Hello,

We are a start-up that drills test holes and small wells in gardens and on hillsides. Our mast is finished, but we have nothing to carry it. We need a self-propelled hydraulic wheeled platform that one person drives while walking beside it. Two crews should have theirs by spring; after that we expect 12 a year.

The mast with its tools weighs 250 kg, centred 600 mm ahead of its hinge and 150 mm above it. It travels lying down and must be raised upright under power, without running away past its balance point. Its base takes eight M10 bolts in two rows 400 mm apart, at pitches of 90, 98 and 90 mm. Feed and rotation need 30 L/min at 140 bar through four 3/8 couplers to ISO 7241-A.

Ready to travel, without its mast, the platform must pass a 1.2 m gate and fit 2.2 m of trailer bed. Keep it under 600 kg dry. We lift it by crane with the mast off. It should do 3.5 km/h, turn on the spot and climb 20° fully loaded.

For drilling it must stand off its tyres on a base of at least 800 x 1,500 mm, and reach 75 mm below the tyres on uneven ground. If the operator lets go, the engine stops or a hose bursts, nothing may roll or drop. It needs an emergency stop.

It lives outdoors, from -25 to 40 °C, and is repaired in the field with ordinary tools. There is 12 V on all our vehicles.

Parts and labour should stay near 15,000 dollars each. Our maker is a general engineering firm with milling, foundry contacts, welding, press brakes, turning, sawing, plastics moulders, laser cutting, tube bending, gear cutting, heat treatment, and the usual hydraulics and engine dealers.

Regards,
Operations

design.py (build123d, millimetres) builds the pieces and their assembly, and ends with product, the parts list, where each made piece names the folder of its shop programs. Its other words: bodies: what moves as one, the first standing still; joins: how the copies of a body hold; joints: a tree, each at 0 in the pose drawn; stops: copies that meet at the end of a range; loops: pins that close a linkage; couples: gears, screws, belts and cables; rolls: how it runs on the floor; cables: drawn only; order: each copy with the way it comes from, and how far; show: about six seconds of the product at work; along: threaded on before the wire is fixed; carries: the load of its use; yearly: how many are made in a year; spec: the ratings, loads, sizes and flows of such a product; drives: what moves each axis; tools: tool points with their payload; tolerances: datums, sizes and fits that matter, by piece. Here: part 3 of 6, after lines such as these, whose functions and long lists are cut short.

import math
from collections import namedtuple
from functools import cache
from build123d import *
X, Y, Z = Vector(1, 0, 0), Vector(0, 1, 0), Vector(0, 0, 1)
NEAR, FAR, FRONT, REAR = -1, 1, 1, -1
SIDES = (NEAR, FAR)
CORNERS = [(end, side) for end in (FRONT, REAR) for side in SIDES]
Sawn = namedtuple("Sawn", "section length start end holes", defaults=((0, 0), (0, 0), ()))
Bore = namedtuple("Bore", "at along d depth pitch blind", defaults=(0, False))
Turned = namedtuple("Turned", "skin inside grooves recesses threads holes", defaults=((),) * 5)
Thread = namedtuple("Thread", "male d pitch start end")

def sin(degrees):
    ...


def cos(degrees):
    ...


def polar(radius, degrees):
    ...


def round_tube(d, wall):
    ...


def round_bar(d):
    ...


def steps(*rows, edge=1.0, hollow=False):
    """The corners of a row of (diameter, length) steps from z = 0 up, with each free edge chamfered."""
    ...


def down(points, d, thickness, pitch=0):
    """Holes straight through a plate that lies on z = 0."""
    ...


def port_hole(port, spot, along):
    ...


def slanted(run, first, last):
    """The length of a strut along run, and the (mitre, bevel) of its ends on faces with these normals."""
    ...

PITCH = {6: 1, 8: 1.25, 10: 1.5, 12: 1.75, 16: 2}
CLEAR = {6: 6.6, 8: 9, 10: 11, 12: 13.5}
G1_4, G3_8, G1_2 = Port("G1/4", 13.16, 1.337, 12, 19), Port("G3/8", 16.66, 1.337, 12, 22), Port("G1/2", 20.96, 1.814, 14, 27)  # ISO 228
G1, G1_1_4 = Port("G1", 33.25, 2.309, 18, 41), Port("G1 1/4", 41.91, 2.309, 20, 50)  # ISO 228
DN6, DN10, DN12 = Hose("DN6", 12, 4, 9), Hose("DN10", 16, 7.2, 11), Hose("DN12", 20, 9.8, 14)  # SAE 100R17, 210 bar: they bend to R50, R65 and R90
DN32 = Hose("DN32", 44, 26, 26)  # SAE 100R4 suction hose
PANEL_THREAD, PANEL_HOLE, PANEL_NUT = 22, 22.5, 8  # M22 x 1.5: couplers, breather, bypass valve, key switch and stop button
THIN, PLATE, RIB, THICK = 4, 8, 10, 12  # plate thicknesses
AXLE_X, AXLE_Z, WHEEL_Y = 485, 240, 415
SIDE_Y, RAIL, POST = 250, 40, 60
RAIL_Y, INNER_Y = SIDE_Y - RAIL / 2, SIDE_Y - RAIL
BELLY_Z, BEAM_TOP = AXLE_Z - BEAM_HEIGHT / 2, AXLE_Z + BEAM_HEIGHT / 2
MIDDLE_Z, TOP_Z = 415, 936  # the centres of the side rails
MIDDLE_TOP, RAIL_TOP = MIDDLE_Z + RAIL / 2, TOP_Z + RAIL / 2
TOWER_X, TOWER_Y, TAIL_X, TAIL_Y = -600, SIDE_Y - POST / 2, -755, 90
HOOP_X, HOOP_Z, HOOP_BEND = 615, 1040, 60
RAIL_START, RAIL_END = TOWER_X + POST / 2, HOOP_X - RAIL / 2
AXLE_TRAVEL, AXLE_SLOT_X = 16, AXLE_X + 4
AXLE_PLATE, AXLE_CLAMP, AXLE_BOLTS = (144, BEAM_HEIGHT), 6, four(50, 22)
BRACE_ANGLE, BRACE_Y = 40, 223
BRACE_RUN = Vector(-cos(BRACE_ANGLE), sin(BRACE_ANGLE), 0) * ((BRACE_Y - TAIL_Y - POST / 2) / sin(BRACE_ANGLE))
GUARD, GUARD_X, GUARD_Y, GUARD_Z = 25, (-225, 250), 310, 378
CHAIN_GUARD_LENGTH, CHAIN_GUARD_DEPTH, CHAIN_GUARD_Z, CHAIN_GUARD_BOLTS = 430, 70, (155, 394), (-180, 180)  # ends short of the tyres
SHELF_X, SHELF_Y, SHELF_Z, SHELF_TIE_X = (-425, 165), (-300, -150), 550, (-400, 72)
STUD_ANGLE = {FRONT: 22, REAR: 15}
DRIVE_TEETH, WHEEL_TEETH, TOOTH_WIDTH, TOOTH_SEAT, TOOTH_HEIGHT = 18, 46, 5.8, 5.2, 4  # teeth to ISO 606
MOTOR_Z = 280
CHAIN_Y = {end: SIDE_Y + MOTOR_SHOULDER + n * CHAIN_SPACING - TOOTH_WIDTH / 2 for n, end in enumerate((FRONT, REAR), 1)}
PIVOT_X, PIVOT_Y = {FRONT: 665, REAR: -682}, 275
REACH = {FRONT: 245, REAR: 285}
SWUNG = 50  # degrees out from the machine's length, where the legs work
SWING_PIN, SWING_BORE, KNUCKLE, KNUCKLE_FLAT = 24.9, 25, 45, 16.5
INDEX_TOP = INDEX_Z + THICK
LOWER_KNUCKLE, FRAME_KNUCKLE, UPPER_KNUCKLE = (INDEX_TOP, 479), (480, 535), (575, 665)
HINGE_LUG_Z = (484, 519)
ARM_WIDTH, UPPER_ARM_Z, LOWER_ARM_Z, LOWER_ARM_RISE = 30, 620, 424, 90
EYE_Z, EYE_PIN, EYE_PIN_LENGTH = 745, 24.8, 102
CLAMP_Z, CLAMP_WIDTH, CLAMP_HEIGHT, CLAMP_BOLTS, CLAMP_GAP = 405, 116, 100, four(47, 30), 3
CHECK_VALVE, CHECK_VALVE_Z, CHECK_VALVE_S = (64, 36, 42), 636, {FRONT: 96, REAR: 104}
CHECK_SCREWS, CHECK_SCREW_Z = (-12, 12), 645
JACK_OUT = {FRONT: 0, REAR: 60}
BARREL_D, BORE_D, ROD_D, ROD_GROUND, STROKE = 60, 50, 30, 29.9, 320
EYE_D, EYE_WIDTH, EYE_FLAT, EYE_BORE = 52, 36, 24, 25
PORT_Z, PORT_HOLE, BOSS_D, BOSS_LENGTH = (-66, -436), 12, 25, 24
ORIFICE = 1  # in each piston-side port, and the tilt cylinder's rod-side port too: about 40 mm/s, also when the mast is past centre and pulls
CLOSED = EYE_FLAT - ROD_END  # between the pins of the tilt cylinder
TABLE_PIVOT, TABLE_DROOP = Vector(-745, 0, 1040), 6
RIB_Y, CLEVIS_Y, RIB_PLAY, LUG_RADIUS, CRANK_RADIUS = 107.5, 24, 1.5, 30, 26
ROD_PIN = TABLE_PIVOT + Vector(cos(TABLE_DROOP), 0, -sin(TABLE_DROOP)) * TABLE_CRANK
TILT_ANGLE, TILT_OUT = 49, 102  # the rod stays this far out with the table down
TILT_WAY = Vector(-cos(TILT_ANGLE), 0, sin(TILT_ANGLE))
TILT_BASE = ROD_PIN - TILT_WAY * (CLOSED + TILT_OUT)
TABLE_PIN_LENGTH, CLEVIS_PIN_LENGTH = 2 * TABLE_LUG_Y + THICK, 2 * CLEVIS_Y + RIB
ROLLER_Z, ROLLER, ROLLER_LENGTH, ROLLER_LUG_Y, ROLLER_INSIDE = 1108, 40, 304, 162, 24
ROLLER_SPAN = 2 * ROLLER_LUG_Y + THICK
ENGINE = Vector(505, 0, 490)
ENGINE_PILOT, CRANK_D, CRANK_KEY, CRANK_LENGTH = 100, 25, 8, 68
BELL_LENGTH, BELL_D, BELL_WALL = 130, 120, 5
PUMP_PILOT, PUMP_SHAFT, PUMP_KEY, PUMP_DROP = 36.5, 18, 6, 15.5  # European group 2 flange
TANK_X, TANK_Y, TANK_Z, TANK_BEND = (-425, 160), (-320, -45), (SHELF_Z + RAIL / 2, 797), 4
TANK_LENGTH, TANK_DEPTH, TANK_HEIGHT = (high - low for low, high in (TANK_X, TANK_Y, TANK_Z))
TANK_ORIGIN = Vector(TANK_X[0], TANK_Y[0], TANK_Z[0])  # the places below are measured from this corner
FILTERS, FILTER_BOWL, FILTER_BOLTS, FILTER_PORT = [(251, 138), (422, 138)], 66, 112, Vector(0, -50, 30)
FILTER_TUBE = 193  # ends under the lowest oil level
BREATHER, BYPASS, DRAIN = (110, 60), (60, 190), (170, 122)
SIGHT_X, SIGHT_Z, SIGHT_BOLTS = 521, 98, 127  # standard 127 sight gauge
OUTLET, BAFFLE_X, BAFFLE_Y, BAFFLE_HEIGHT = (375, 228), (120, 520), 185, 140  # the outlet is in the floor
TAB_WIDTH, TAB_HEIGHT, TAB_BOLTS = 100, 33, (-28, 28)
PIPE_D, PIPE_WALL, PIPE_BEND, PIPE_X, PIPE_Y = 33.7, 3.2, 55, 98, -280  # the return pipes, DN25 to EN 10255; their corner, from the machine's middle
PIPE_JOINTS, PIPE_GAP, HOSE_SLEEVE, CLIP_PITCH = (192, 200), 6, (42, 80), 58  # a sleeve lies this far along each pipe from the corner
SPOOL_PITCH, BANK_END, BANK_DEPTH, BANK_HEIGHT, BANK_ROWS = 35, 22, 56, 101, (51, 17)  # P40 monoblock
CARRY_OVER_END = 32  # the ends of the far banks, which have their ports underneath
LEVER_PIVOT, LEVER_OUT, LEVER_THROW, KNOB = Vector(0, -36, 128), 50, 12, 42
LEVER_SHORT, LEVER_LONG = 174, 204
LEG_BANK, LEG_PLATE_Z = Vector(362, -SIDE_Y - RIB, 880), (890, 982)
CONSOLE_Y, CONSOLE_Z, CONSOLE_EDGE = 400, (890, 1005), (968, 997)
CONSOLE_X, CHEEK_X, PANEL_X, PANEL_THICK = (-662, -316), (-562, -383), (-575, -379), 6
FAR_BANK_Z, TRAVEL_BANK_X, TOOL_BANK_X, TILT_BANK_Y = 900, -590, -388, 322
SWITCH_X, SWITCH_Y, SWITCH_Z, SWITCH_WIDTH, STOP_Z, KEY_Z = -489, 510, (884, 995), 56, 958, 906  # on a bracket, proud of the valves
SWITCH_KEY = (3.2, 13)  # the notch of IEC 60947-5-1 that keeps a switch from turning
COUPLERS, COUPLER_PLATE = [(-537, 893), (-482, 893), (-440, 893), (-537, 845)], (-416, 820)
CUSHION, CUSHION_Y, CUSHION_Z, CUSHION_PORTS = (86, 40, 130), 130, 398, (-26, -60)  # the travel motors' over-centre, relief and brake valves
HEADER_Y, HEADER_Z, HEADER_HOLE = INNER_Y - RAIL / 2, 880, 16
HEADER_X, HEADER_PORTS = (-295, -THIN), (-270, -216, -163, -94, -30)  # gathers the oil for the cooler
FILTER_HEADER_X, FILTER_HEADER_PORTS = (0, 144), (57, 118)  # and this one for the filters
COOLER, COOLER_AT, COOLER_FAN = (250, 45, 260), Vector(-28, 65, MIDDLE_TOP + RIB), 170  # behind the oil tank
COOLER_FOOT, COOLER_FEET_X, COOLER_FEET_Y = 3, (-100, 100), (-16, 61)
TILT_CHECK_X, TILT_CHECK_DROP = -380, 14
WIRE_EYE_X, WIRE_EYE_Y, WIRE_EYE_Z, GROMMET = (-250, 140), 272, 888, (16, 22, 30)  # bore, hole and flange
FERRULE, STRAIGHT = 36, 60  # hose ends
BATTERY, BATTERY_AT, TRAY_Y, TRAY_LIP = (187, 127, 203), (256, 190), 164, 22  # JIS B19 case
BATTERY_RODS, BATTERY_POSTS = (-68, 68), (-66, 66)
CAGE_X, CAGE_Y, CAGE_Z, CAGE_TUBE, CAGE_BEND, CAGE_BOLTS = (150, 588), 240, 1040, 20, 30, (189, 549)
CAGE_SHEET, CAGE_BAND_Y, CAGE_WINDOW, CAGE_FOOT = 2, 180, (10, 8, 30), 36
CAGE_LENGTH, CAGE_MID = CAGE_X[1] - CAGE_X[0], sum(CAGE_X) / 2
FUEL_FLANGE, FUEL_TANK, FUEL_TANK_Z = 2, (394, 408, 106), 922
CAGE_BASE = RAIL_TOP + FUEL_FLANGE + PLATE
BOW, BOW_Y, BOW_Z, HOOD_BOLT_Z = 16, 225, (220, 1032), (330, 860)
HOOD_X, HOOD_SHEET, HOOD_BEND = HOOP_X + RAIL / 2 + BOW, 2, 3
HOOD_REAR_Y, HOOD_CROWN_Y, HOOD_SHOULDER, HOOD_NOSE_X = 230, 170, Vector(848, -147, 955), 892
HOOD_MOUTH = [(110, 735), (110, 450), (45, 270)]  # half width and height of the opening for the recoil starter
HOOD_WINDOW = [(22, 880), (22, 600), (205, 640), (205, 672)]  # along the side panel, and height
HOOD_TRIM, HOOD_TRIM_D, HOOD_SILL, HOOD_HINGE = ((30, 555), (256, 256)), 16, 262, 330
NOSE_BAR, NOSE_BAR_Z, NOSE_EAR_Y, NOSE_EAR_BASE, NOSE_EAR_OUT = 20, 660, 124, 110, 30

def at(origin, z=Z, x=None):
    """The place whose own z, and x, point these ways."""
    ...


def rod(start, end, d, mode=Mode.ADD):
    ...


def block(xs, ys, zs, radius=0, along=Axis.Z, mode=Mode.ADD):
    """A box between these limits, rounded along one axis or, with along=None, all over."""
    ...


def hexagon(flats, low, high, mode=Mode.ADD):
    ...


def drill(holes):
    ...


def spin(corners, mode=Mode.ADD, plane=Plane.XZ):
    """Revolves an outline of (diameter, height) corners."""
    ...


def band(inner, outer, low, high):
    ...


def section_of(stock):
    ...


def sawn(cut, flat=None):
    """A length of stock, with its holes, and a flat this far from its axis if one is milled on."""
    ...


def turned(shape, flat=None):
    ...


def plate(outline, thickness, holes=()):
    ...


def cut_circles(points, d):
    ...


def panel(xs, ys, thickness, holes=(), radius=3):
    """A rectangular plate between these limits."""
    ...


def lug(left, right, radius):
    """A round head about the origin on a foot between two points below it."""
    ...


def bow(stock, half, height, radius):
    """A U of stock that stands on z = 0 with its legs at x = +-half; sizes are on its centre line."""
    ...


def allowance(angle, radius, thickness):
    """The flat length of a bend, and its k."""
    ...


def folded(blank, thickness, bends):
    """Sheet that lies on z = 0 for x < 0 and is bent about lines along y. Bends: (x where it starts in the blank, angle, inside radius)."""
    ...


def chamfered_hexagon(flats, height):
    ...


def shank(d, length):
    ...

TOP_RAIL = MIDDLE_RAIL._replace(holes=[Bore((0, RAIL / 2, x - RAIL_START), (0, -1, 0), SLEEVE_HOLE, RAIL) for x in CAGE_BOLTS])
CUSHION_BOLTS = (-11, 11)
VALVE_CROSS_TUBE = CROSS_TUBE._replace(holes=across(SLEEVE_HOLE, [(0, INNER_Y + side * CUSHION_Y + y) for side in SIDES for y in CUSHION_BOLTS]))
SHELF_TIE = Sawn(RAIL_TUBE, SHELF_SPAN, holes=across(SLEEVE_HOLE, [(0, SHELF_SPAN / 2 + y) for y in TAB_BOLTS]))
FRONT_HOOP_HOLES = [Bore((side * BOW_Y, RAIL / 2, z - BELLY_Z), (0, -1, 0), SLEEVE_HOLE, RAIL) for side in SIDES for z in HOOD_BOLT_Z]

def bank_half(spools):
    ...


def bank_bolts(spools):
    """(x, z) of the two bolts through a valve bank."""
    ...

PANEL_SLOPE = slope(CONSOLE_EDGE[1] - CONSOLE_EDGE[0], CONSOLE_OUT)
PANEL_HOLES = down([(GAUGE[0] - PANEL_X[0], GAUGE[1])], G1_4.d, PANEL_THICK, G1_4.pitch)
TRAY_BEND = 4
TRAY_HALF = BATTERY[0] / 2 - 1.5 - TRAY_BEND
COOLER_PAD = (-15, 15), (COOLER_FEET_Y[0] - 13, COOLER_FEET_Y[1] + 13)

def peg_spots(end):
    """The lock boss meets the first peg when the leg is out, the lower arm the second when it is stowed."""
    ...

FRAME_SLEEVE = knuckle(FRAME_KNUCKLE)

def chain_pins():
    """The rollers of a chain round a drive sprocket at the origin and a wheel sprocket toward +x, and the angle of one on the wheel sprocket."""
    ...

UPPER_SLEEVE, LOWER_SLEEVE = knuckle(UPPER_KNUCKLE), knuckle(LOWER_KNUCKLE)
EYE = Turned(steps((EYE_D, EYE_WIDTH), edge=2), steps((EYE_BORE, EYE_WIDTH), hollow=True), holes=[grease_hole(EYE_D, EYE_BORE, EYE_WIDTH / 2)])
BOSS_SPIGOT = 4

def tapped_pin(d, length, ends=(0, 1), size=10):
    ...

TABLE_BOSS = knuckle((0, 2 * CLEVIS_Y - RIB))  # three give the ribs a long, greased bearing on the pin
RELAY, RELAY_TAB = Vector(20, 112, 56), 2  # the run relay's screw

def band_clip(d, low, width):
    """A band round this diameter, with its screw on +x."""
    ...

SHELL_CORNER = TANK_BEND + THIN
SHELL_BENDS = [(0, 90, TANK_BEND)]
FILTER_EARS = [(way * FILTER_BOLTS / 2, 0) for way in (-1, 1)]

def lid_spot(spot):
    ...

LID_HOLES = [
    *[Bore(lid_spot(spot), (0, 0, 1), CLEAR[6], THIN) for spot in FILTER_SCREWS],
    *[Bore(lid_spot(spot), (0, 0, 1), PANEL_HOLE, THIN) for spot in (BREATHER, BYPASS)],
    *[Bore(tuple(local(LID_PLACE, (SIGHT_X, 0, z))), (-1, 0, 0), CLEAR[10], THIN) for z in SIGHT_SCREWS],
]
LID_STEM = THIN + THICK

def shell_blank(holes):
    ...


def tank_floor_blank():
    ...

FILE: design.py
def tank_lid_blank():
    return shell_blank([(lid_spot(spot), FILTER_BOWL + 1) for spot in FILTERS])


def make_tank_floor():
    return folded(tank_floor_blank(), THIN, SHELL_BENDS)


def make_tank_lid():
    with BuildPart() as lid:
        add(folded(tank_lid_blank(), THIN, SHELL_BENDS))
        drill(LID_HOLES)
    return lid.part


def make_tank_wall():
    with BuildSketch() as outline:
        Rectangle(TANK_DEPTH, TANK_HEIGHT, align=Align.MIN)
        fillet([v for v in outline.vertices() if (v.X < 1) != (v.Y < 1)], SHELL_CORNER)
    return plate(outline, THIN)


OUTLET_SPIGOT, OUTLET_LENGTH = 50, G1_1_4.depth
OUTLET_BOSS = Turned(
    steps((OUTLET_SPIGOT, THIN), (56, OUTLET_LENGTH - THIN), edge=0.5),
    steps((G1_1_4.d, OUTLET_LENGTH), edge=0.5, hollow=True),
    threads=[Thread(False, G1_1_4.d, G1_1_4.pitch, OUTLET_LENGTH, 0)],
)


def make_outlet_boss():
    return turned(OUTLET_BOSS)


def make_tank_baffle():
    """Stands lengthwise between the filters and the outlet."""
    return panel(BAFFLE_X, (0, BAFFLE_HEIGHT), THIN)


def make_tank_tab():
    with BuildSketch() as outline:
        Rectangle(TAB_WIDTH, TAB_HEIGHT, align=(Align.CENTER, Align.MAX))
        fillet(outline.vertices().group_by(Axis.Y)[0], 6)
        cut_circles([(x, -RAIL / 2) for x in TAB_BOLTS], CLEAR[8] + 1)
    return plate(outline, THIN)


FILTER_EAR, FILTER_LOBES = 8, 52
FILTER_HOLES = [port_hole(G1, FILTER_PORT, Y)]


def make_return_filter():
    """Tank-top type with a down tube; z = 0 is the tank's lid."""
    with BuildPart() as housing:
        spin([(0, -FILTER_TUBE), (34, -FILTER_TUBE), (34, -130), (FILTER_BOWL - 16, -130), (FILTER_BOWL, -120), (FILTER_BOWL, 0), (88, 0), (88, 54), (100, 56), (100, 64), (94, 68), (30, 70), (0, 70)])
        with BuildSketch():
            SlotOverall(FILTER_BOLTS + 18, 22)
        extrude(amount=FILTER_EAR)
        for x, y in (polar(FILTER_LOBES, a) for a in (90, 210, 330)):  # the cover's lobes and screws
            rod((x, y, 44), (x, y, 66), 18)
            rod((x, y, 66), (x, y, 72), 10)
        rod((0, 0, FILTER_PORT.Z), FILTER_PORT, 44)
        rod((0, 0, FILTER_PORT.Z), FILTER_PORT, 28, Mode.SUBTRACT)
        spin([(0, -FILTER_TUBE), (30, -FILTER_TUBE), (30, -120), (40, -120), (40, 50), (0, 50)], Mode.SUBTRACT)
        drill(FILTER_HOLES + down(FILTER_EARS, CLEAR[6], FILTER_EAR))
    return housing.part


# One pipe leads from the filter header round the front filter, with a branch to it, to the rear one.
PIPE_TUBE, PIPE_THREAD = round_tube(PIPE_D, PIPE_WALL), 16
PIPE_CORNER = Vector(PIPE_X, PIPE_Y, TANK_Z[1] + FILTER_PORT.Z)
PIPE_RUN = Vector(PIPE_X, HEADER_Y - RAIL / 2, HEADER_Z) - PIPE_CORNER
PIPE_WAY = PIPE_RUN.normalized()
PIPE_OUT = TANK_Y[0] + FILTERS[0][1] + FILTER_PORT.Y - PIPE_Y  # from a filter's port
ELBOW_S, BRANCH_S = (PIPE_X - TANK_X[0] - x for x, _ in FILTERS)  # from the corner
MANIFOLD_LEGS = [s - PIPE_GAP / 2 for s in PIPE_JOINTS]
BRANCH_HOLE, BRANCH_SPIGOT = 24, 7
MANIFOLD_HOLES = [Bore((-BRANCH_S, PIPE_D / 2, 0), (0, -1, 0), BRANCH_HOLE, 11)]
RETURN_PIPE = Sawn(PIPE_TUBE, *slanted(PIPE_RUN - PIPE_WAY * (PIPE_JOINTS[1] + PIPE_GAP / 2), PIPE_WAY, Y))
BRANCH_SHOULDER = BRANCH_SPIGOT + PIPE_OUT - PIPE_D / 2
PIPE_BRANCH = Turned(
    steps((BRANCH_HOLE - 0.1, BRANCH_SPIGOT), (38, BRANCH_SHOULDER - BRANCH_SPIGOT), (G1.d, PIPE_THREAD), edge=0.5),
    grooves=[(29.5, BRANCH_SHOULDER, BRANCH_SHOULDER + 4)],
    threads=[Thread(True, G1.d, G1.pitch, BRANCH_SHOULDER + PIPE_THREAD, BRANCH_SHOULDER + 4)],
    holes=down([(0, 0)], 20, BRANCH_SHOULDER + PIPE_THREAD),
)


def make_return_pipe():
    return sawn(RETURN_PIPE)


def make_filter_manifold():
    """The origin is the corner of its two legs."""
    start = -X * MANIFOLD_LEGS[0]
    with BuildPart() as manifold:
        with BuildLine() as path:
            FilletPolyline(start, (0, 0, 0), PIPE_WAY * MANIFOLD_LEGS[1], radius=PIPE_BEND)
        sweep(at(start, X, Z) * section_of(PIPE_TUBE), path.line)
        drill(MANIFOLD_HOLES)
    return manifold.part


def make_pipe_branch():
    return turned(PIPE_BRANCH)


def make_filter_bend():
    """z = 0 is the port's face, and the plain end points along x."""
    with BuildPart() as bend:
        with BuildLine() as path:
            FilletPolyline((0, 0, 0), (0, 0, PIPE_OUT), (ELBOW_S - PIPE_JOINTS[0] - PIPE_GAP / 2, 0, PIPE_OUT), radius=38)
        sweep(section_of(PIPE_TUBE), path.line)
        spin(band(PIPE_D - 2 * PIPE_WALL, G1.d, -PIPE_THREAD, 0))
    return bend.part


def make_hose_sleeve():
    with BuildPart() as hose:
        spin(band(PIPE_D - 0.7, HOSE_SLEEVE[0], -HOSE_SLEEVE[1] / 2, HOSE_SLEEVE[1] / 2))
    return hose.part


def make_hose_clip():
    with BuildPart() as clip:
        band_clip(HOSE_SLEEVE[0], -4.5, 9)
    return clip.part


COOLER_PORTS = [port_hole(G1_2, (way * 107, COOLER[1], 105), -Y) for way in (-1, 1)]
FAN_MOTOR = Vector(0, COOLER[1] + 68, COOLER[2] / 2 + 5)


def make_oil_cooler():
    """y = 0 is the face that the air enters; the fan is drawn as its guard and motor"""
    (width, depth, height), hub = COOLER, Vector(0, COOLER[1], FAN_MOTOR.Z)
    with BuildPart() as cooler:
        block((-width / 2, width / 2), (0, depth), (0, height), 4)
        for x in COOLER_FEET_X:
            block([x + dx for dx in COOLER_PAD[0]], COOLER_PAD[1], (0, COOLER_FOOT), 4)
        with BuildSketch(Plane.XZ):  # air ways between the tubes
            with Locations((0, hub.Z)), GridLocations(1, 16, 1, 14):
                Rectangle(width - 72, 9)
        extrude(amount=-depth, mode=Mode.SUBTRACT)
        rod(hub, hub + Y * 48, COOLER_FAN)
        rod(hub, hub + Y * 45, COOLER_FAN - 6, Mode.SUBTRACT)
        with BuildSketch(Plane(hub + Y * 48, z_dir=Y)):
            with PolarLocations(61, 24):
                SlotOverall(38, 8)
        extrude(amount=-3, mode=Mode.SUBTRACT)
        rod(hub + Y * 10, FAN_MOTOR, 76)
        drill(COOLER_PORTS + down([(x, y) for x in COOLER_FEET_X for y in COOLER_FEET_Y], CLEAR[8], COOLER_FOOT))
    return cooler.part


def make_breather():
    with BuildPart() as cap:
        spin([(10, -LID_STEM), (PANEL_THREAD, -LID_STEM), (PANEL_THREAD, 0), (30, 0), (30, 18), (42, 20), (42, 56), (36, 62), (0, 63), (0, 40), (10, 40)])
        with PolarLocations(23, 8):
            with Locations((0, 0, 38)):
                Cylinder(4, 40, mode=Mode.SUBTRACT)
    return cap.part


SIGHT_THICK = 16


def make_sight_gauge():
    with BuildPart() as gauge:
        block((-16, 16), (-SIGHT_BOLTS / 2 - 16, SIGHT_BOLTS / 2 + 16), (0, SIGHT_THICK), 5)
        block((-8, 8), (-42, 42), (SIGHT_THICK - 8, SIGHT_THICK), 4, mode=Mode.SUBTRACT)
        drill(down([(0, way * SIGHT_BOLTS / 2) for way in (-1, 1)], 10.5, SIGHT_THICK))
    return gauge.part


def make_sight_glass():
    with BuildPart() as glass:
        block((-8, 8), (-42, 42), (SIGHT_THICK - 8, SIGHT_THICK - 1), 4)
    return glass.part


def make_drain_plug():
    with BuildPart() as plug:
        shank(G3_8.d, 10)
        hexagon(22, 0, 10)
    return plug.part


BYPASS_Z, BYPASS_HALF = 58, 28
BYPASS_HOLES = [port_hole(G3_8, (-BYPASS_HALF, 0, BYPASS_Z), X)]


def make_bypass_valve():
    """An angle ball valve on a riser; z = 0 is the tank's lid."""
    with BuildPart() as valve:
        shank(PANEL_THREAD, LID_STEM)
        hexagon(27, 0, 10)
        rod((0, 0, 10), (0, 0, BYPASS_Z), 20)
        block((-BYPASS_HALF, 18), (-16, 16), (BYPASS_Z - 16, BYPASS_Z + 16), 4, Axis.X)
        for x, z in ((14, -13.5), (-13.5, 14)):
            rod((x, -10, BYPASS_Z + z), (x, -30, BYPASS_Z + z), 5)  # the handle's stops
        rod((0, -8, BYPASS_Z), (0, -16, BYPASS_Z), 12.1, Mode.SUBTRACT)
        rod((0, 0, -LID_STEM), (0, 0, BYPASS_Z), 10, Mode.SUBTRACT)
        rod((-BYPASS_HALF, 0, BYPASS_Z), (0, 0, BYPASS_Z), 10, Mode.SUBTRACT)
        drill(BYPASS_HOLES)
    return valve.part


def make_bypass_handle():
    with BuildPart() as handle:
        block((-14, 104), (-30, -24), (BYPASS_Z - 11, BYPASS_Z + 11), 6, Axis.Y)
        rod((0, -8.1, BYPASS_Z), (0, -32, BYPASS_Z), 12)
    return handle.part


SUCTION_BORE, SUCTION_THREAD, STRAINER = 32, 18, 50
SUCTION_DROP = TANK_Z[0] + THIN - OUTLET_LENGTH - ENGINE.Z + PUMP_DROP  # to the level of the pump's inlet
SUCTION_HOLES = [port_hole(G1_1_4, (52, 0, SUCTION_DROP), -X)]


def make_suction_valve():
    """An angle ball valve under the tank, with a capped strainer that draws from the floor; open, with its handle drawn fast and no mesh"""
    ball = Vector(0, 0, SUCTION_DROP)
    with BuildPart() as valve:
        spin([(0, -STRAINER), (38, -STRAINER), (38, -SUCTION_THREAD), (G1_1_4.d, -SUCTION_THREAD), (G1_1_4.d, SUCTION_DROP - 28), (0, SUCTION_DROP - 28)])
        hexagon(G1_1_4.flats, 0, 12)
        block((-28, 28), (-28, 28), (SUCTION_DROP - 28, SUCTION_DROP + 28), 12, Axis.Y)
        rod(ball, SUCTION_HOLES[0].at, 50)
        rod(ball, ball - Y * 38, 12)
        block((-12, 70), (-42, -38), (SUCTION_DROP - 10, SUCTION_DROP + 10), 5, Axis.Y)
        rod((0, 0, 2 - STRAINER), ball + Z * (SUCTION_BORE / 2 + 2), SUCTION_BORE, Mode.SUBTRACT)
        rod(ball, SUCTION_HOLES[0].at, SUCTION_BORE - 1, Mode.SUBTRACT)
        block((-20, 20), (-14, 14), (2 - STRAINER, -OUTLET_LENGTH), mode=Mode.SUBTRACT)
        drill(SUCTION_HOLES)
    return valve.part

# ================================================================ valves, hose ends and instruments
def spool_x(spools):
    return [(k - (spools - 1) / 2) * SPOOL_PITCH for k in range(spools)]


def bank_ports(spools, spare=0):
    """The upper and lower working port of each spool, then inlet and outlet: at the ends of the leg bank, under the others.

    Where the outlet carries pressure over to the next bank, there is a tank port too, in the end that spare points to.
    """
    work = [((x, -BANK_DEPTH, z), (0, 1, 0)) for x in spool_x(spools) for z in BANK_ROWS]
    half, middle = bank_half(spools), -BANK_DEPTH / 2
    through = [((way * half, middle, 50), (-way, 0, 0)) if spools == 4 else ((way * (half - CARRY_OVER_END / 2), middle, 0), (0, 0, 1)) for way in (-1, 1)]
    extra = [((spare * half, middle, 80), (-spare, 0, 0))] if spare else []
    return [port_hole(G3_8, *port) for port in work] + [port_hole(G1_2, *port) for port in through + extra]


def valve_bank(spools, spare=0):
    """x lies along the bank, y = 0 is its back and z = 0 its underside."""
    half, (_, py, pz), stub = bank_half(spools), LEVER_PIVOT, 4 / cos(LEVER_THROW)
    with BuildPart() as bank:
        block((-half, half), (-BANK_DEPTH, 0), (0, BANK_HEIGHT), 6, Axis.Y)
        for x in spool_x(spools):
            block((x - 15.5, x + 15.5), (-54, -6), (BANK_HEIGHT, pz + 24), 4, Axis.X)
            add(Solid.make_cone(15, 13, 16, Plane((x, -54, pz), z_dir=-Y)))  # the lever's boot
            rod((x, -BANK_DEPTH / 2, 0), (x, -BANK_DEPTH / 2, -32), 24)  # the centring spring's cap
            rod((x - 6.1, py, pz), (x + 6.1, py, pz), 16.1, Mode.SUBTRACT)
            mouth = stub + 40 * sin(LEVER_THROW) / cos(LEVER_THROW)
            with BuildSketch(Plane.YZ.offset(x)):
                Polygon((py, pz - stub), (py, pz + stub), (py - 40, pz + mouth), (py - 40, pz - mouth), align=None)
            extrude(amount=4.1, both=True, mode=Mode.SUBTRACT)
        if spools == 4:
            for x, z in ((-half + 13, 36), (half - 11, 66)):
                rod((x, -BANK_DEPTH, z), (x, -BANK_DEPTH - 5, z), 22)  # plugs of the spare ports
                rod((x, -BANK_DEPTH - 1, z), (x, -BANK_DEPTH - 5, z), 8, Mode.SUBTRACT)
            for way in (-1, 1):
                rod((way * half, -36, 84), (way * (half + 8), -36, 84), 18)  # caps of the relief and load check valves
        drill(bank_ports(spools, spare) + [Bore((x, 0, z), (0, -1, 0), CLEAR[8], BANK_DEPTH) for x, z in bank_bolts(spools)])
    return bank.part


def make_leg_valve_bank():
    return valve_bank(4)


def make_travel_valve_bank():
    return valve_bank(2, spare=1)


def make_tool_valve_bank():
    return valve_bank(2, spare=-1)


def make_tilt_valve():
    return valve_bank(1)


def lever(height):
    """The origin is its pivot."""
    with BuildPart() as handle:
        rod((-6, 0, 0), (6, 0, 0), 16)
        rod((0, 0, 0), (0, -LEVER_OUT, 0), 8)
        rod((0, 10 - LEVER_OUT, 0), (0, -10 - LEVER_OUT, 0), 18)
        rod((0, -LEVER_OUT, 0), (0, -LEVER_OUT, 20), 14)
        rod((0, -LEVER_OUT, 0), (0, -LEVER_OUT, height - KNOB / 2), 9)
        rod((0, -6 - LEVER_OUT, 0), (0, -10 - LEVER_OUT, 0), 9, Mode.SUBTRACT)
    return handle.part


def make_short_lever():
    return lever(LEVER_SHORT)


def make_long_lever():
    return lever(LEVER_LONG)


def make_taper_knob():
    with BuildPart() as knob:
        spin([(9, 0), (15, 0), (21, KNOB - 4), (17, KNOB), (0, KNOB), (0, KNOB / 2), (9, KNOB / 2)])
    return knob.part


def make_oval_knob():
    with BuildPart() as knob:
        with BuildSketch(Plane.XZ):
            with BuildLine():
                Polyline((0, KNOB), (0, KNOB / 2), (4.5, KNOB / 2), (4.5, 0), (6, 0))
                Spline((6, 0), (10, 0.55 * KNOB), (0, KNOB), tangents=((0.3, 1), (-1, 0)))
            make_face()
        revolve(axis=Axis.Z)
    return knob.part


# Crimped hose ends on their adaptors: hose, port, and for an elbow how far its leg stands from the port.
HoseEnd = namedtuple("HoseEnd", "hose port drop", defaults=(0,))
END_KINDS = {
    "Brake hose end": HoseEnd(DN6, G1_4), "Brake hose elbow": HoseEnd(DN6, G1_4, 32),
    "Hose end": HoseEnd(DN10, G3_8), "Hose elbow": HoseEnd(DN10, G3_8, 34), "Throttle elbow": HoseEnd(DN10, G3_8, 34), "Long hose elbow": HoseEnd(DN10, G3_8, 58),
    "Pipe elbow": HoseEnd(DN10, G3_8, 34), "Throttle pipe elbow": HoseEnd(DN10, G3_8, 34), "Long pipe elbow": HoseEnd(DN10, G3_8, 58),  # couplings for the jacks' steel pipes, of the same size
    "Reducing hose end": HoseEnd(DN10, G1_2), "Reducing elbow": HoseEnd(DN10, G1_2, 36), "Long reducing elbow": HoseEnd(DN10, G1_2, 58),
    "Main hose end": HoseEnd(DN12, G1_2), "Gauge hose end": HoseEnd(DN12, G1_2), "Return elbow": HoseEnd(DN12, G1_2, 40), "Main hose elbow": HoseEnd(DN12, G1_2, 62),
    "Suction hose end": HoseEnd(DN32, G1_1_4), "Suction elbow": HoseEnd(DN32, G1, 50),
}
ADAPTOR_THREAD, GAUGE_NIPPLE = 10, Vector(0, 26, 15)


def ferrule_end(kind):
    """Where the hose leaves a hose end, and which way."""
    return (Vector(kind.hose.bend + 9 + FERRULE, 0, kind.drop), X) if kind.drop else (Z * STRAIGHT, Z)


def make_hose_end(name):
    """z = 0 is the port's face."""
    hose, port, drop = kind = END_KINDS[name]
    end, way = ferrule_end(kind)
    with BuildPart() as fitting:
        rod((0, 0, -ADAPTOR_THREAD), (0, 0, 22), port.d)
        hexagon(port.flats, 0, 7)
        hexagon(port.flats, 9, 21)
        rod(end - way * FERRULE, end, hose.d + 4)
        with BuildLine() as path:
            if drop:
                FilletPolyline((0, 0, 10), (0, 0, drop), end, radius=hose.bend)
            else:
                Line((0, 0, 10), end)
        for d, mode in ((hose.bore + 4, Mode.ADD), (hose.bore, Mode.SUBTRACT)):
            with BuildSketch(Plane.XY.offset(10)) as section:
                Circle(d / 2)
            sweep(section.sketch, path.line, mode=mode)
        rod((0, 0, -ADAPTOR_THREAD), (0, 0, 10), hose.bore, Mode.SUBTRACT)
    return fitting.part


def make_throttle_elbow(name="Throttle elbow"):
    with BuildPart() as fitting:
        add(make_hose_end(name))
        spin(band(ORIFICE, 10, -ADAPTOR_THREAD, 3 - ADAPTOR_THREAD))
    return fitting.part


def make_gauge_hose_end():
    with BuildPart() as fitting:
        add(make_hose_end("Gauge hose end"))
        rod((0, 8, GAUGE_NIPPLE.Z), GAUGE_NIPPLE, 10)
        rod((0, 0, GAUGE_NIPPLE.Z), GAUGE_NIPPLE, 2, Mode.SUBTRACT)
    return fitting.part


def make_panel_nut():
    with BuildPart() as nut:
        chamfered_hexagon(30, PANEL_NUT)
        rod((0, 0, 0), (0, 0, PANEL_NUT), PANEL_THREAD, Mode.SUBTRACT)
    return nut.part


COUPLER_TAIL = PLATE + PANEL_NUT
COUPLER_HOLES = [port_hole(G3_8, (0, 0, -COUPLER_TAIL), Z)]


def make_quick_coupler():
    """With its dust cap on."""
    with BuildPart() as coupler:
        rod((0, 0, -COUPLER_TAIL), (0, 0, 0), PANEL_THREAD)
        hexagon(27, 0, 10)
        spin([(0, 10), (26, 10), (26, 14), (32, 14), (32, 34), (38, 35), (38, 42), (35, 44), (26, 44), (24, 42), (0, 42)])
        drill(COUPLER_HOLES)
    return coupler.part


CUSHION_PORT_Z = CUSHION[2] - 26
CUSHION_HOLES = [
    *[port_hole(G3_8, (x, 0, CUSHION[2]), -Z) for x in CUSHION_PORTS],
    *[port_hole(G3_8, (x, -CUSHION[1] / 2, CUSHION_PORT_Z), Y) for x in CUSHION_PORTS],
    port_hole(G1_4, (CUSHION_PORTS[1], 0, 0), Z),  # to the brake
    *[Bore((0, y, MIDDLE_Z - CUSHION_Z), (-1, 0, 0), 8, 18, PITCH[8]) for y in CUSHION_BOLTS],
]


def make_cushion_valve():
    """x = 0 is the face that is bolted on."""
    with BuildPart() as valve:
        block((-CUSHION[0], 0), (-CUSHION[1] / 2, CUSHION[1] / 2), (0, CUSHION[2]), 3)
        for z in (35, 72):
            rod((-CUSHION[0], 0, z), (-CUSHION[0] - 26, 0, z), 24)  # the cartridges
        drill(CUSHION_HOLES)
    return valve.part


def make_pressure_gauge():
    with BuildPart() as gauge:
        spin([(0, -16), (G1_4.d, -16), (G1_4.d, 0), (78, 0), (78, 3), (66, 4), (66, 18), (62, 20), (57, 20), (57, 18), (0, 18)])
    return gauge.part


SWITCH_TAIL, SWITCH_STEM = 40, THIN + PANEL_NUT


def switch_key():
    block((0, SWITCH_KEY[1] - 0.3), (0.2 - SWITCH_KEY[0] / 2, SWITCH_KEY[0] / 2 - 0.2), (-3, 0))


def make_stop_button():
    with BuildPart() as button:
        spin([(0, -SWITCH_TAIL), (19, -SWITCH_TAIL), (19, -SWITCH_STEM), (PANEL_THREAD, -SWITCH_STEM), (PANEL_THREAD, 0), (29, 0), (29, 10), (20, 12), (20, 20), (40, 22), (40, 28), (28, 34), (0, 35)])
        switch_key()
    return button.part


def make_key_switch():
    with BuildPart() as switch:
        spin([(0, -SWITCH_TAIL), (19, -SWITCH_TAIL), (19, -SWITCH_STEM), (PANEL_THREAD, -SWITCH_STEM), (PANEL_THREAD, 0), (29, 0), (29, 6), (18, 9), (0, 9)])
        block((-1.5, 1.5), (-11, 11), (8, 34), 5, Axis.X)
        switch_key()
    return switch.part


# ================================================================ battery, fuel tank and its cage
POST_Y, POST_HEIGHT = -35, 18
BATTERY_STRAP_Z = MIDDLE_TOP + THIN + BATTERY[2]
BATTERY_ROD = 235


def make_battery():
    length, width, height = BATTERY
    with BuildPart() as battery:
        block((2 - length / 2, length / 2 - 2), (2 - width / 2, width / 2 - 2), (0, height), 6, None)
        block((-length / 2, length / 2), (-width / 2, width / 2), (height - 22, height), 6)
        for x in BATTERY_POSTS:
            rod((x, POST_Y, height), (x, POST_Y, height + POST_HEIGHT), 14)
    return battery.part


def make_battery_fuse():
    """A terminal clamp with a blade fuse for the switches' feed; z = 0 is the battery's top."""
    with BuildPart() as fuse:
        block((-14, 14), (-14, 50), (0, 22), 4)
        rod((0, 0, 0), (0, 0, POST_HEIGHT), 14, Mode.SUBTRACT)
    return fuse.part


def make_earth_clamp():
    with BuildPart() as clamp:
        block((-12, 12), (-30, 12), (0, POST_HEIGHT - 2), 5)
        rod((0, 0, 0), (0, 0, POST_HEIGHT), 14, Mode.SUBTRACT)
    return clamp.part


def make_battery_strap():
    with BuildSketch() as outline:
        SlotOverall(2 * BATTERY_RODS[1] + 26, 26, rotation=90)
        cut_circles([(0, y) for y in BATTERY_RODS], CLEAR[8])
    return plate(outline, THIN)


def make_battery_rod():
    with BuildPart() as stud:
        rod((0, 0, -BATTERY_ROD), (0, 0, 0), 8)
    return stud.part


CAGE_SCREWS = [(x - CAGE_MID, side * RAIL_Y) for side in SIDES for x in CAGE_BOLTS]
FUEL_TAP = (160, 150)  # its hose keeps 70 mm from the muffler


def make_fuel_tank():
    """z = 0 is the underside of its seam flange."""
    length, width, height = FUEL_TANK
    low = FUEL_TANK_Z - RAIL_TOP
    with BuildPart() as tank:
        block((-length / 2, length / 2), (-width / 2, width / 2), (low, low + height), 26, None)
        block((-CAGE_LENGTH / 2, CAGE_LENGTH / 2), (-SIDE_Y, SIDE_Y), (0, FUEL_FLANGE), 4)
        block((1 - length / 2, length / 2 - 1), (1 - width / 2, width / 2 - 1), (low + 1, low + height - 1), 25, None, Mode.SUBTRACT)
        rod((0, 0, low + height - 1), (0, 0, low + height + 10), 60)
        rod((*FUEL_TAP, low), (*FUEL_TAP, low - 25), 16)
        drill(down(CAGE_SCREWS, CLEAR[8], FUEL_FLANGE))
    return tank.part


def make_fuel_cap():
    with BuildPart() as cap:
        spin([(60, 0), (84, 0), (84, 12), (76, 18), (0, 20), (0, 8), (60, 8)])
    return cap.part


CAGE_BOW = (round_tube(CAGE_TUBE, 2.5), CAGE_Y, CAGE_Z - CAGE_BASE, CAGE_BEND)
CAGE_FOOT_HOLES = down([(x - CAGE_MID, 0) for x in CAGE_BOLTS], 8, PLATE, PITCH[8])
GUARD_RADIUS, GUARD_LENGTH = CAGE_BEND - CAGE_SHEET / 2, CAGE_LENGTH - 2 * CAGE_TUBE
GUARD_WALL, GUARD_BAND = CAGE_Z - CAGE_BEND - CAGE_BASE, CAGE_Y - CAGE_BEND - CAGE_BAND_Y
CAGE_GUARD_BENDS = [(0, 90, GUARD_RADIUS)]


def make_cage_bow():
    return bow(*CAGE_BOW)


def make_cage_foot():
    return panel((-CAGE_LENGTH / 2, CAGE_LENGTH / 2), (RAIL / 2 - CAGE_FOOT, RAIL / 2), PLATE, CAGE_FOOT_HOLES)


def cage_guard_blank():
    margin, sill, height = CAGE_WINDOW
    with BuildSketch() as blank:
        with Locations((-GUARD_WALL, 0)):
            Rectangle(GUARD_WALL + allowance(90, GUARD_RADIUS, CAGE_SHEET)[0] + GUARD_BAND, GUARD_LENGTH, align=(Align.MIN, Align.CENTER))
        with Locations((sill + height / 2 - GUARD_WALL, 0)):
            RectangleRounded(height, GUARD_LENGTH - 2 * margin, 4, mode=Mode.SUBTRACT)
    return blank.sketch


def make_cage_guard():
    return folded(cage_guard_blank(), CAGE_SHEET, CAGE_GUARD_BENDS)


# ================================================================ hood: three folded sheets on a bow, with open corner welds
HOOD_BOW = ({"type": "rect", "w": BOW, "h": BOW}, BOW_Y, BOW_Z[1] - BOW_Z[0], HOOP_BEND)
HOOD_BOW_HOLES = [Bore((side * BOW_Y, BOW / 2, z - BOW_Z[0]), (0, -1, 0), 8, BOW, PITCH[8]) for side in SIDES for z in HOOD_BOLT_Z]
# The corners of the near half, on the inside of the sheet.
HOOD_REAR, HOOD_CROWN = Vector(HOOD_X, -HOOD_REAR_Y, HOOD_SHOULDER.Z), Vector(HOOD_X, -HOOD_CROWN_Y, BOW_Z[1])
HOOD_HEEL = Vector(HOOD_X, -HOOD_REAR_Y, BOW_Z[0])
HOOD_TOE = HOOD_HEEL + (HOOD_SHOULDER - HOOD_REAR) * ((HOOD_NOSE_X - HOOD_X) / (HOOD_SHOULDER.X - HOOD_X))
HOOD_ALONG = (HOOD_SHOULDER - HOOD_REAR).normalized()
HOOD_UP = Vector(HOOD_SHOULDER.X - HOOD_NOSE_X, 0, HOOD_SHOULDER.Z - BOW_Z[0]).normalized()
Facet = namedtuple("Facet", "place blank bends")


def flipped(point, side):
    """A point or direction of the near half, on this side."""
    return Vector(point.X, -side * point.Y, point.Z)


def facet(crease, base, flap, openings, outward):
    """Sheet with one crease. base and flap are the other corners of its two faces, in order from the crease's second end round to its first."""
    line = (crease[1] - crease[0]).normalized()
    square = lambda p: (p - crease[0]) - line * (p - crease[0]).dot(line)
    toward, onward = -square(base[0]).normalized(), square(flap[0]).normalized()
    angle = toward.get_angle(onward)
    setback, length = HOOD_BEND * sin(angle / 2) / cos(angle / 2), allowance(angle, HOOD_BEND, HOOD_SHEET)[0]
    normal = toward.cross(line)
    plane = Plane(crease[0] - toward * setback, x_dir=toward, z_dir=normal * math.copysign(1, normal.dot(outward)))
    on_base = lambda p: tuple(plane.to_local_coords(p))[:2]
    on_flap = lambda p: (square(p).length - setback + length, on_base(p)[1])
    first, last = (on_base(p + (crease[1 - k] - p).normalized() * 6)[1] for k, p in enumerate(crease))
    with BuildSketch() as blank:
        Polygon((-4, last), *map(on_base, base), (-4, first), (length + 2, first), *map(on_flap, flap[::-1]), (length + 2, last), align=None)
        for corners in openings:
            with BuildSketch(mode=Mode.SUBTRACT) as opening:
                Polygon(*map(on_base, corners), align=None)
                fillet(opening.vertices(), 10)
    return Facet(plane.location, blank.sketch, [(0, -angle, HOOD_BEND)])


@cache
def hood_side(side):
    window = [Vector(HOOD_REAR.X, HOOD_REAR.Y, z) + HOOD_ALONG * s for s, z in HOOD_WINDOW]
    base = [HOOD_SHOULDER + (HOOD_TOE - HOOD_SHOULDER).normalized() * 8, HOOD_TOE, HOOD_HEEL, HOOD_REAR - Z * 8]
    there = lambda points: [flipped(p, side) for p in points]
    return facet(there([HOOD_REAR, HOOD_SHOULDER - HOOD_ALONG * 16]), there(base), there([HOOD_CROWN]), [there(window)], Y * side)


def on_nose(y, z):
    """The point on the inside of the hood's front."""
    return Vector(HOOD_NOSE_X, y, BOW_Z[0]) + HOOD_UP * ((z - BOW_Z[0]) / HOOD_UP.Z)


@cache
def hood_front():
    under = HOOD_SHOULDER + (HOOD_TOE - HOOD_SHOULDER).normalized() * 8
    behind = HOOD_SHOULDER + (HOOD_CROWN - HOOD_SHOULDER).normalized() * 8
    both = lambda *points: [*[flipped(p, FAR) for p in points], *points[::-1]]
    mouth = both(*[on_nose(-y, z) for y, z in HOOD_MOUTH])
    return facet([HOOD_SHOULDER, flipped(HOOD_SHOULDER, FAR)], both(under, HOOD_TOE), both(behind, HOOD_CROWN), [mouth], X)


def make_hood_front():
    return folded(hood_front().blank, HOOD_SHEET, hood_front().bends)


def make_near_hood_side():
    return folded(hood_side(NEAR).blank, HOOD_SHEET, hood_side(NEAR).bends)


def make_far_hood_side():
    return folded(hood_side(FAR).blank, HOOD_SHEET, hood_side(FAR).bends)


def make_hood_bow():
    with BuildPart() as frame:
        add(bow(*HOOD_BOW))
        drill(HOOD_BOW_HOLES)
    return frame.part


TRIM_ENDS = [Vector(HOOD_REAR.X, HOOD_REAR.Y, z) + HOOD_ALONG * s + HOOD_ALONG.cross(Z) * (HOOD_SHEET + HOOD_TRIM_D / 2) for s, z in HOOD_TRIM]
TRIM_BAR = Sawn(round_bar(HOOD_TRIM_D), (TRIM_ENDS[1] - TRIM_ENDS[0]).length)
# The hood is bolted on and comes off whole: its hinge and its catch are drawn fast
SILL_BAR, HINGE_BAR = Sawn(round_bar(HOOD_TRIM_D), HOOD_SILL), Sawn(round_bar(HOOD_TRIM_D), HOOD_HINGE)
NOSE_BAR_LENGTH = 2 * NOSE_EAR_Y - PLATE
NOSE_PIN = tapped_pin(NOSE_BAR, NOSE_BAR_LENGTH, size=8)


def make_hood_trim():
    return sawn(TRIM_BAR)


def make_hood_sill():
    return sawn(SILL_BAR)


def make_hood_top_bar():
    return sawn(HINGE_BAR)


def make_hood_catch():
    """z = 0 lies on the sill."""
    with BuildPart() as catch:
        block((-8, 8), (-22, 22), (0, 3), 3)
        block((-14, 26), (-9, 9), (3, 11), 3, Axis.Y)
    return catch.part


def make_nose_ear():
    with BuildSketch() as outline:
        lug((-NOSE_EAR_BASE / 2, -NOSE_EAR_OUT), (NOSE_EAR_BASE / 2, -NOSE_EAR_OUT), 16)
        Circle(CLEAR[8] / 2, mode=Mode.SUBTRACT)
    return plate(outline, PLATE)


def make_nose_bar():
    return turned(NOSE_PIN)


# ================================================================ where everything goes
def along_x(x, y, z):
    return at((x, y, z), X, Y)


def along_y(x, y, z):
    return at((x, y, z), Y, -X)


def upright(x, y, z, thickness):
    """For a plate that stands along the machine, with its middle plane at y."""
    return at((x, y + thickness / 2, z), -Y, X)


def athwart(x, z):
    """For a bow that spans the machine."""
    return at((x, 0, z), Z, Y)


def strut(start, run):
    return at(start, run, Z.cross(run))


def way_of(place, direction):
    return (place * Pos(direction)).position - place.position


def copies(piece, places):
    return [place * piece for place in places]


def on(places, *spots):
    """Each of these spots on each of these places."""
    return [place * spot for place in places for spot in spots]


def mirrored_stay(start, run):
    """A stay's two cuts are parallel, so that its mirror image is the same piece turned end for end."""
    start, run = flipped(start, FAR), flipped(run, FAR)
    return at(start + run, -run, Z.cross(run))


def tail_brace(side, z):
    run = flipped(BRACE_RUN, side)
    return at((TOWER_X - POST / 2, side * BRACE_Y, z), run, Z.cross(run) * -side)


def wheel(end, side, y):
    """On a wheel's axis at this distance from the middle, z outboard, x toward a stud and a gap of its sprocket."""
    step, seat = 360 / WHEEL_TEETH, chain_pins()[1]
    seat = seat if end == FRONT else 180 - seat
    angle = seat + step * round((STUD_ANGLE[end] - seat) / step)
    return at((end * AXLE_X, side * y, AXLE_Z), Y * side, (cos(angle), 0, sin(angle)))


def wheels(y):
    return [wheel(end, side, y) for end, side in CORNERS]


def axles(y, x=AXLE_X):
    return [at((end * x, side * y, AXLE_Z), Y * side, X) for end, side in CORNERS]


def axle_bolts(y):
    return on(axles(y, AXLE_SLOT_X), *map(Pos, AXLE_BOLTS))


def motors(y):
    return [at((0, side * y, MOTOR_Z), Y * side, X) for side in SIDES]


def hinge_plate(end, side, z):
    return at((PIVOT_X[end], side * PIVOT_Y, z + (0 if end == side else THICK)), Z * end * side, X * end)


def leg(end, side):
    """On a leg's pivot at the floor, x along its arms."""
    return at((PIVOT_X[end], side * PIVOT_Y, 0), Z, (end * cos(SWUNG), side * sin(SWUNG), 0))


def legs(spot, ends=(FRONT, REAR)):
    """spot(end, hand) on each leg; hand is the sign of y on the leg's outer side."""
    return [leg(end, side) * spot(end, end * side) for end, side in CORNERS if end in ends]


def in_holes(places, holes):
    return on(places, *[at(hole.at, hole.along) for hole in holes])


def on_holes(places, hole):
    """For what is screwed into this hole of each."""
    return on(places, at(hole.at, -Vector(hole.along)))


def knuckles(heights):
    """Those of two legs are turned over, so that each has its nipple on the leg's inner side."""
    return legs(lambda end, hand: Pos(0, 0, heights[0]) if hand > 0 else Pos(0, 0, heights[1]) * OUTBOARD)


def handed(hand):
    return Rot(0, 0, 0 if hand > 0 else 180)


STAY_START = Vector(GUARD_X[1], -GUARD_Y, GUARD_Z)
GUARD_BOSSES = [at((x, side * (GUARD_Y - GUARD / 2), GUARD_Z), Y * side) for side in SIDES for x in CHAIN_GUARD_BOLTS]
OUTBOARD = Rot(180, 0, 0)  # turns a screw so that its shank points along +z
HINGE_LUGS = {end: [hinge_plate(end, side, z) for side in SIDES for z in HINGE_LUG_Z] for end in (FRONT, REAR)}
PEGS = [Pos(PIVOT_X[end] + end * x, side * (PIVOT_Y + y), INDEX_TOP) for end, side in CORNERS for x, y in peg_spots(end)]
SPROCKETS = [wheel(end, side, CHAIN_Y[end] - TOOTH_WIDTH / 2) for end, side in CORNERS]
FRONT_HOOP_AT, VALVE_CROSS_AT = athwart(HOOP_X, BELLY_Z), along_y(SHELF_TIE_X[0], -INNER_Y, MIDDLE_Z)
TOP_RAILS = [along_x(RAIL_START, side * RAIL_Y, TOP_Z) for side in SIDES]
SHELF_TIES = [along_y(x, SHELF_Y[0] + RAIL / 2, SHELF_Z) for x in SHELF_TIE_X]
SLEEVES = [*in_holes([FRONT_HOOP_AT], FRONT_HOOP_HOLES), *in_holes([VALVE_CROSS_AT], VALVE_CROSS_TUBE.holes), *in_holes(SHELF_TIES, SHELF_TIE.holes), *in_holes(TOP_RAILS, TOP_RAIL.holes)]
UPPER_ARMS = {end: legs(lambda *_: along_x(KNUCKLE_FLAT, 0, UPPER_ARM_Z), [end]) for end in (FRONT, REAR)}
WIRE_EYES = [along_x(x - THIN / 2, WIRE_EYE_Y, WIRE_EYE_Z) for x in WIRE_EYE_X]
UPPER_KNUCKLES, LOWER_KNUCKLES = knuckles(UPPER_KNUCKLE), knuckles(LOWER_KNUCKLE)
FRAME_KNUCKLES = [at((PIVOT_X[end], side * PIVOT_Y, FRAME_KNUCKLE[0]), Z, Y * end) for end, side in CORNERS]
CLAMPS = legs(lambda end, hand: along_x(REACH[end], 0, CLAMP_Z))
TILT_CHECK = at((TILT_CHECK_X, INNER_Y + 4 - CHECK_VALVE[1] / 2, TOP_Z - RAIL / 2 - TILT_CHECK_DROP + CHECK_SCREW_Z - CHECK_VALVE_Z), -Z, X)
CHECKS = [*legs(lambda end, hand: Pos(CHECK_VALVE_S[end], hand * (ARM_WIDTH + CHECK_VALVE[1]) / 2, CHECK_VALVE_Z) * handed(hand)), TILT_CHECK]
BARRELS = [*legs(lambda end, hand: Pos(REACH[end], 0, EYE_Z) * handed(hand)), at(TILT_BASE, -TILT_WAY, Y)]
RODS = [barrel * Pos(0, 0, -out) for barrel, out in zip(BARRELS, [*(JACK_OUT[end] for end, _ in CORNERS), TILT_OUT])]
BOSSES = on(BARRELS, *[at((0, BARREL_D / 2 - BOSS_SPIGOT, z), Y) for z in PORT_Z])
EYES = [*on(BARRELS, at((-EYE_WIDTH / 2, 0, 0), X, -Z)), RODS[4] * at((-EYE_WIDTH / 2, 0, -CLOSED), X, Z)]
TABLE = Pos(TABLE_PIVOT) * Rot(0, TABLE_DROOP, 0)
TABLE_BOSSES = [TABLE * at((0, way * (RIB_Y - CLEVIS_Y) - TABLE_BOSS.length / 2, 0), Y, Z) for way in (-1, 0, 1)]
NIPPLES = [
    spot
    for places, piece in ((FRAME_KNUCKLES, FRAME_SLEEVE), (UPPER_KNUCKLES, UPPER_SLEEVE), (LOWER_KNUCKLES, LOWER_SLEEVE), (TABLE_BOSSES, TABLE_BOSS), (EYES[4:], EYE))
    for spot in on_holes(places, piece.holes[-1])
]
ROLLER_AT = Vector(HOOP_X, 0, ROLLER_Z)
ROLLER_PIN_AT = at(ROLLER_AT + Y * ROLLER_SPAN / 2, -Y, (sin(35), 0, -cos(35)))
PIN_ENDS = [
    *motors(CHAIN_Y[REAR] + TOOTH_WIDTH / 2),
    *[at(pin + Y * side * length / 2, Y * side) for pin, length in ((TABLE_PIVOT, TABLE_PIN_LENGTH), (ROD_PIN, CLEVIS_PIN_LENGTH), (TILT_BASE, CLEVIS_PIN_LENGTH)) for side in SIDES],
    at(ROLLER_AT + Y * ROLLER_SPAN / 2, Y),
]
COUPLING, PUMP = Pos(ENGINE - X * CRANK_LENGTH), Pos(ENGINE - X * BELL_LENGTH)
TANK = Pos(TANK_ORIGIN)
FILTER_PLACES = [TANK * Pos(*spot, TANK_HEIGHT) for spot in FILTERS]
HOSE_SLEEVES = [at(PIPE_CORNER + way * s, way, way.cross(Z).cross(way)) for way, s in zip((-X, PIPE_WAY), PIPE_JOINTS)]
COOLER_PLACE, RELAY_AT = Pos(COOLER_AT), at(ENGINE + RELAY, Y, -X)
TABS = [along_x(x + RAIL / 2, sum(SHELF_Y) / 2, TANK_Z[0]) for x in SHELF_TIE_X]
SIGHT = TANK * at((SIGHT_X, 0, SIGHT_Z), -Y, X)
BYPASS_AT = TANK * Pos(*BYPASS, TANK_HEIGHT)
DRAIN_BOSS = TANK * at((*DRAIN, BOSS_SPIGOT), -Z)
HEADER_BOSSES = [at((x, HEADER_Y, HEADER_Z - POST / 2 + BOSS_SPIGOT), -Z) for x in HEADER_PORTS + FILTER_HEADER_PORTS]
OUTLET_AT = TANK * at((*OUTLET, THIN), -Z, X)
SUCTION_AT = OUTLET_AT * Pos(0, 0, OUTLET_LENGTH)
BANKS = {
    "leg": (4, Pos(LEG_BANK)),
    "travel": (2, at((TRAVEL_BANK_X, CONSOLE_Y + RIB, FAR_BANK_Z), Z, -X)),
    "tool": (2, at((TOOL_BANK_X, CONSOLE_Y + RIB, FAR_BANK_Z), Z, -X)),
    "tilt": (1, at((CHEEK_X[1] + RIB / 2, TILT_BANK_Y, FAR_BANK_Z), Z, Y)),
}
# Each lever: its bank, place, and whether it is a short one.
LEVERS = [(name, place * Pos(LEVER_PIVOT + X * x), name == "leg" or spools == 2 and x < 0) for name, (spools, place) in BANKS.items() for x in spool_x(spools)]
KNOBS = [(place * Pos(0, -LEVER_OUT, (LEVER_SHORT if short else LEVER_LONG) - KNOB), short and name != "leg") for name, place, short in LEVERS]
PANEL = Pos(PANEL_X[0], SIDE_Y, CONSOLE_EDGE[0]) * Rot(PANEL_SLOPE, 0, 0)
GAUGE_AT = PANEL * Pos(PANEL_HOLES[0].at)
STOP_AT, KEY_AT = (at((SWITCH_X, SWITCH_Y, z), Y, Z) for z in (STOP_Z, KEY_Z))
COUPLER_PLACES = [at((x, -SIDE_Y, z), -Y, X) for x, z in COUPLERS]
CUSHIONS = [Pos(SHELF_TIE_X[0] - RAIL / 2, side * CUSHION_Y, CUSHION_Z) for side in SIDES]
BATTERY_PLACE, TRAY_FRONT = Pos(*BATTERY_AT, MIDDLE_TOP + THIN), BATTERY_AT[0] + TRAY_HALF + TRAY_BEND + THIN
FUSE_AT, EARTH_AT = (BATTERY_PLACE * Pos(x, POST_Y, BATTERY[2]) for x in BATTERY_POSTS)
FUEL = Pos(CAGE_MID, 0, RAIL_TOP)
NOSE = at(on_nose(0, NOSE_BAR_Z) + Y.cross(HOOD_UP) * (HOOD_SHEET + NOSE_EAR_OUT), Y, HOOD_UP)
SILL = at(on_nose(0, HOOD_TRIM[1][1]) + Y.cross(HOOD_UP) * (HOOD_SHEET + HOOD_TRIM_D / 2), Y, HOOD_UP)

# Hose ends, by the port that they are screwed into.
Fitting = namedtuple("Fitting", "piece body place")
CORNER_NAMES = [f"{'front' if end == FRONT else 'rear'} {'near' if side == NEAR else 'far'}" for end, side in CORNERS]
SIDE_NAMES = ["near", "far"]

def screwed(owner, port, piece="Hose end", way=None, body="frame"):
    return Fitting(piece, body, at((owner * Pos(port.at)).position, -way_of(owner, port.along), way))
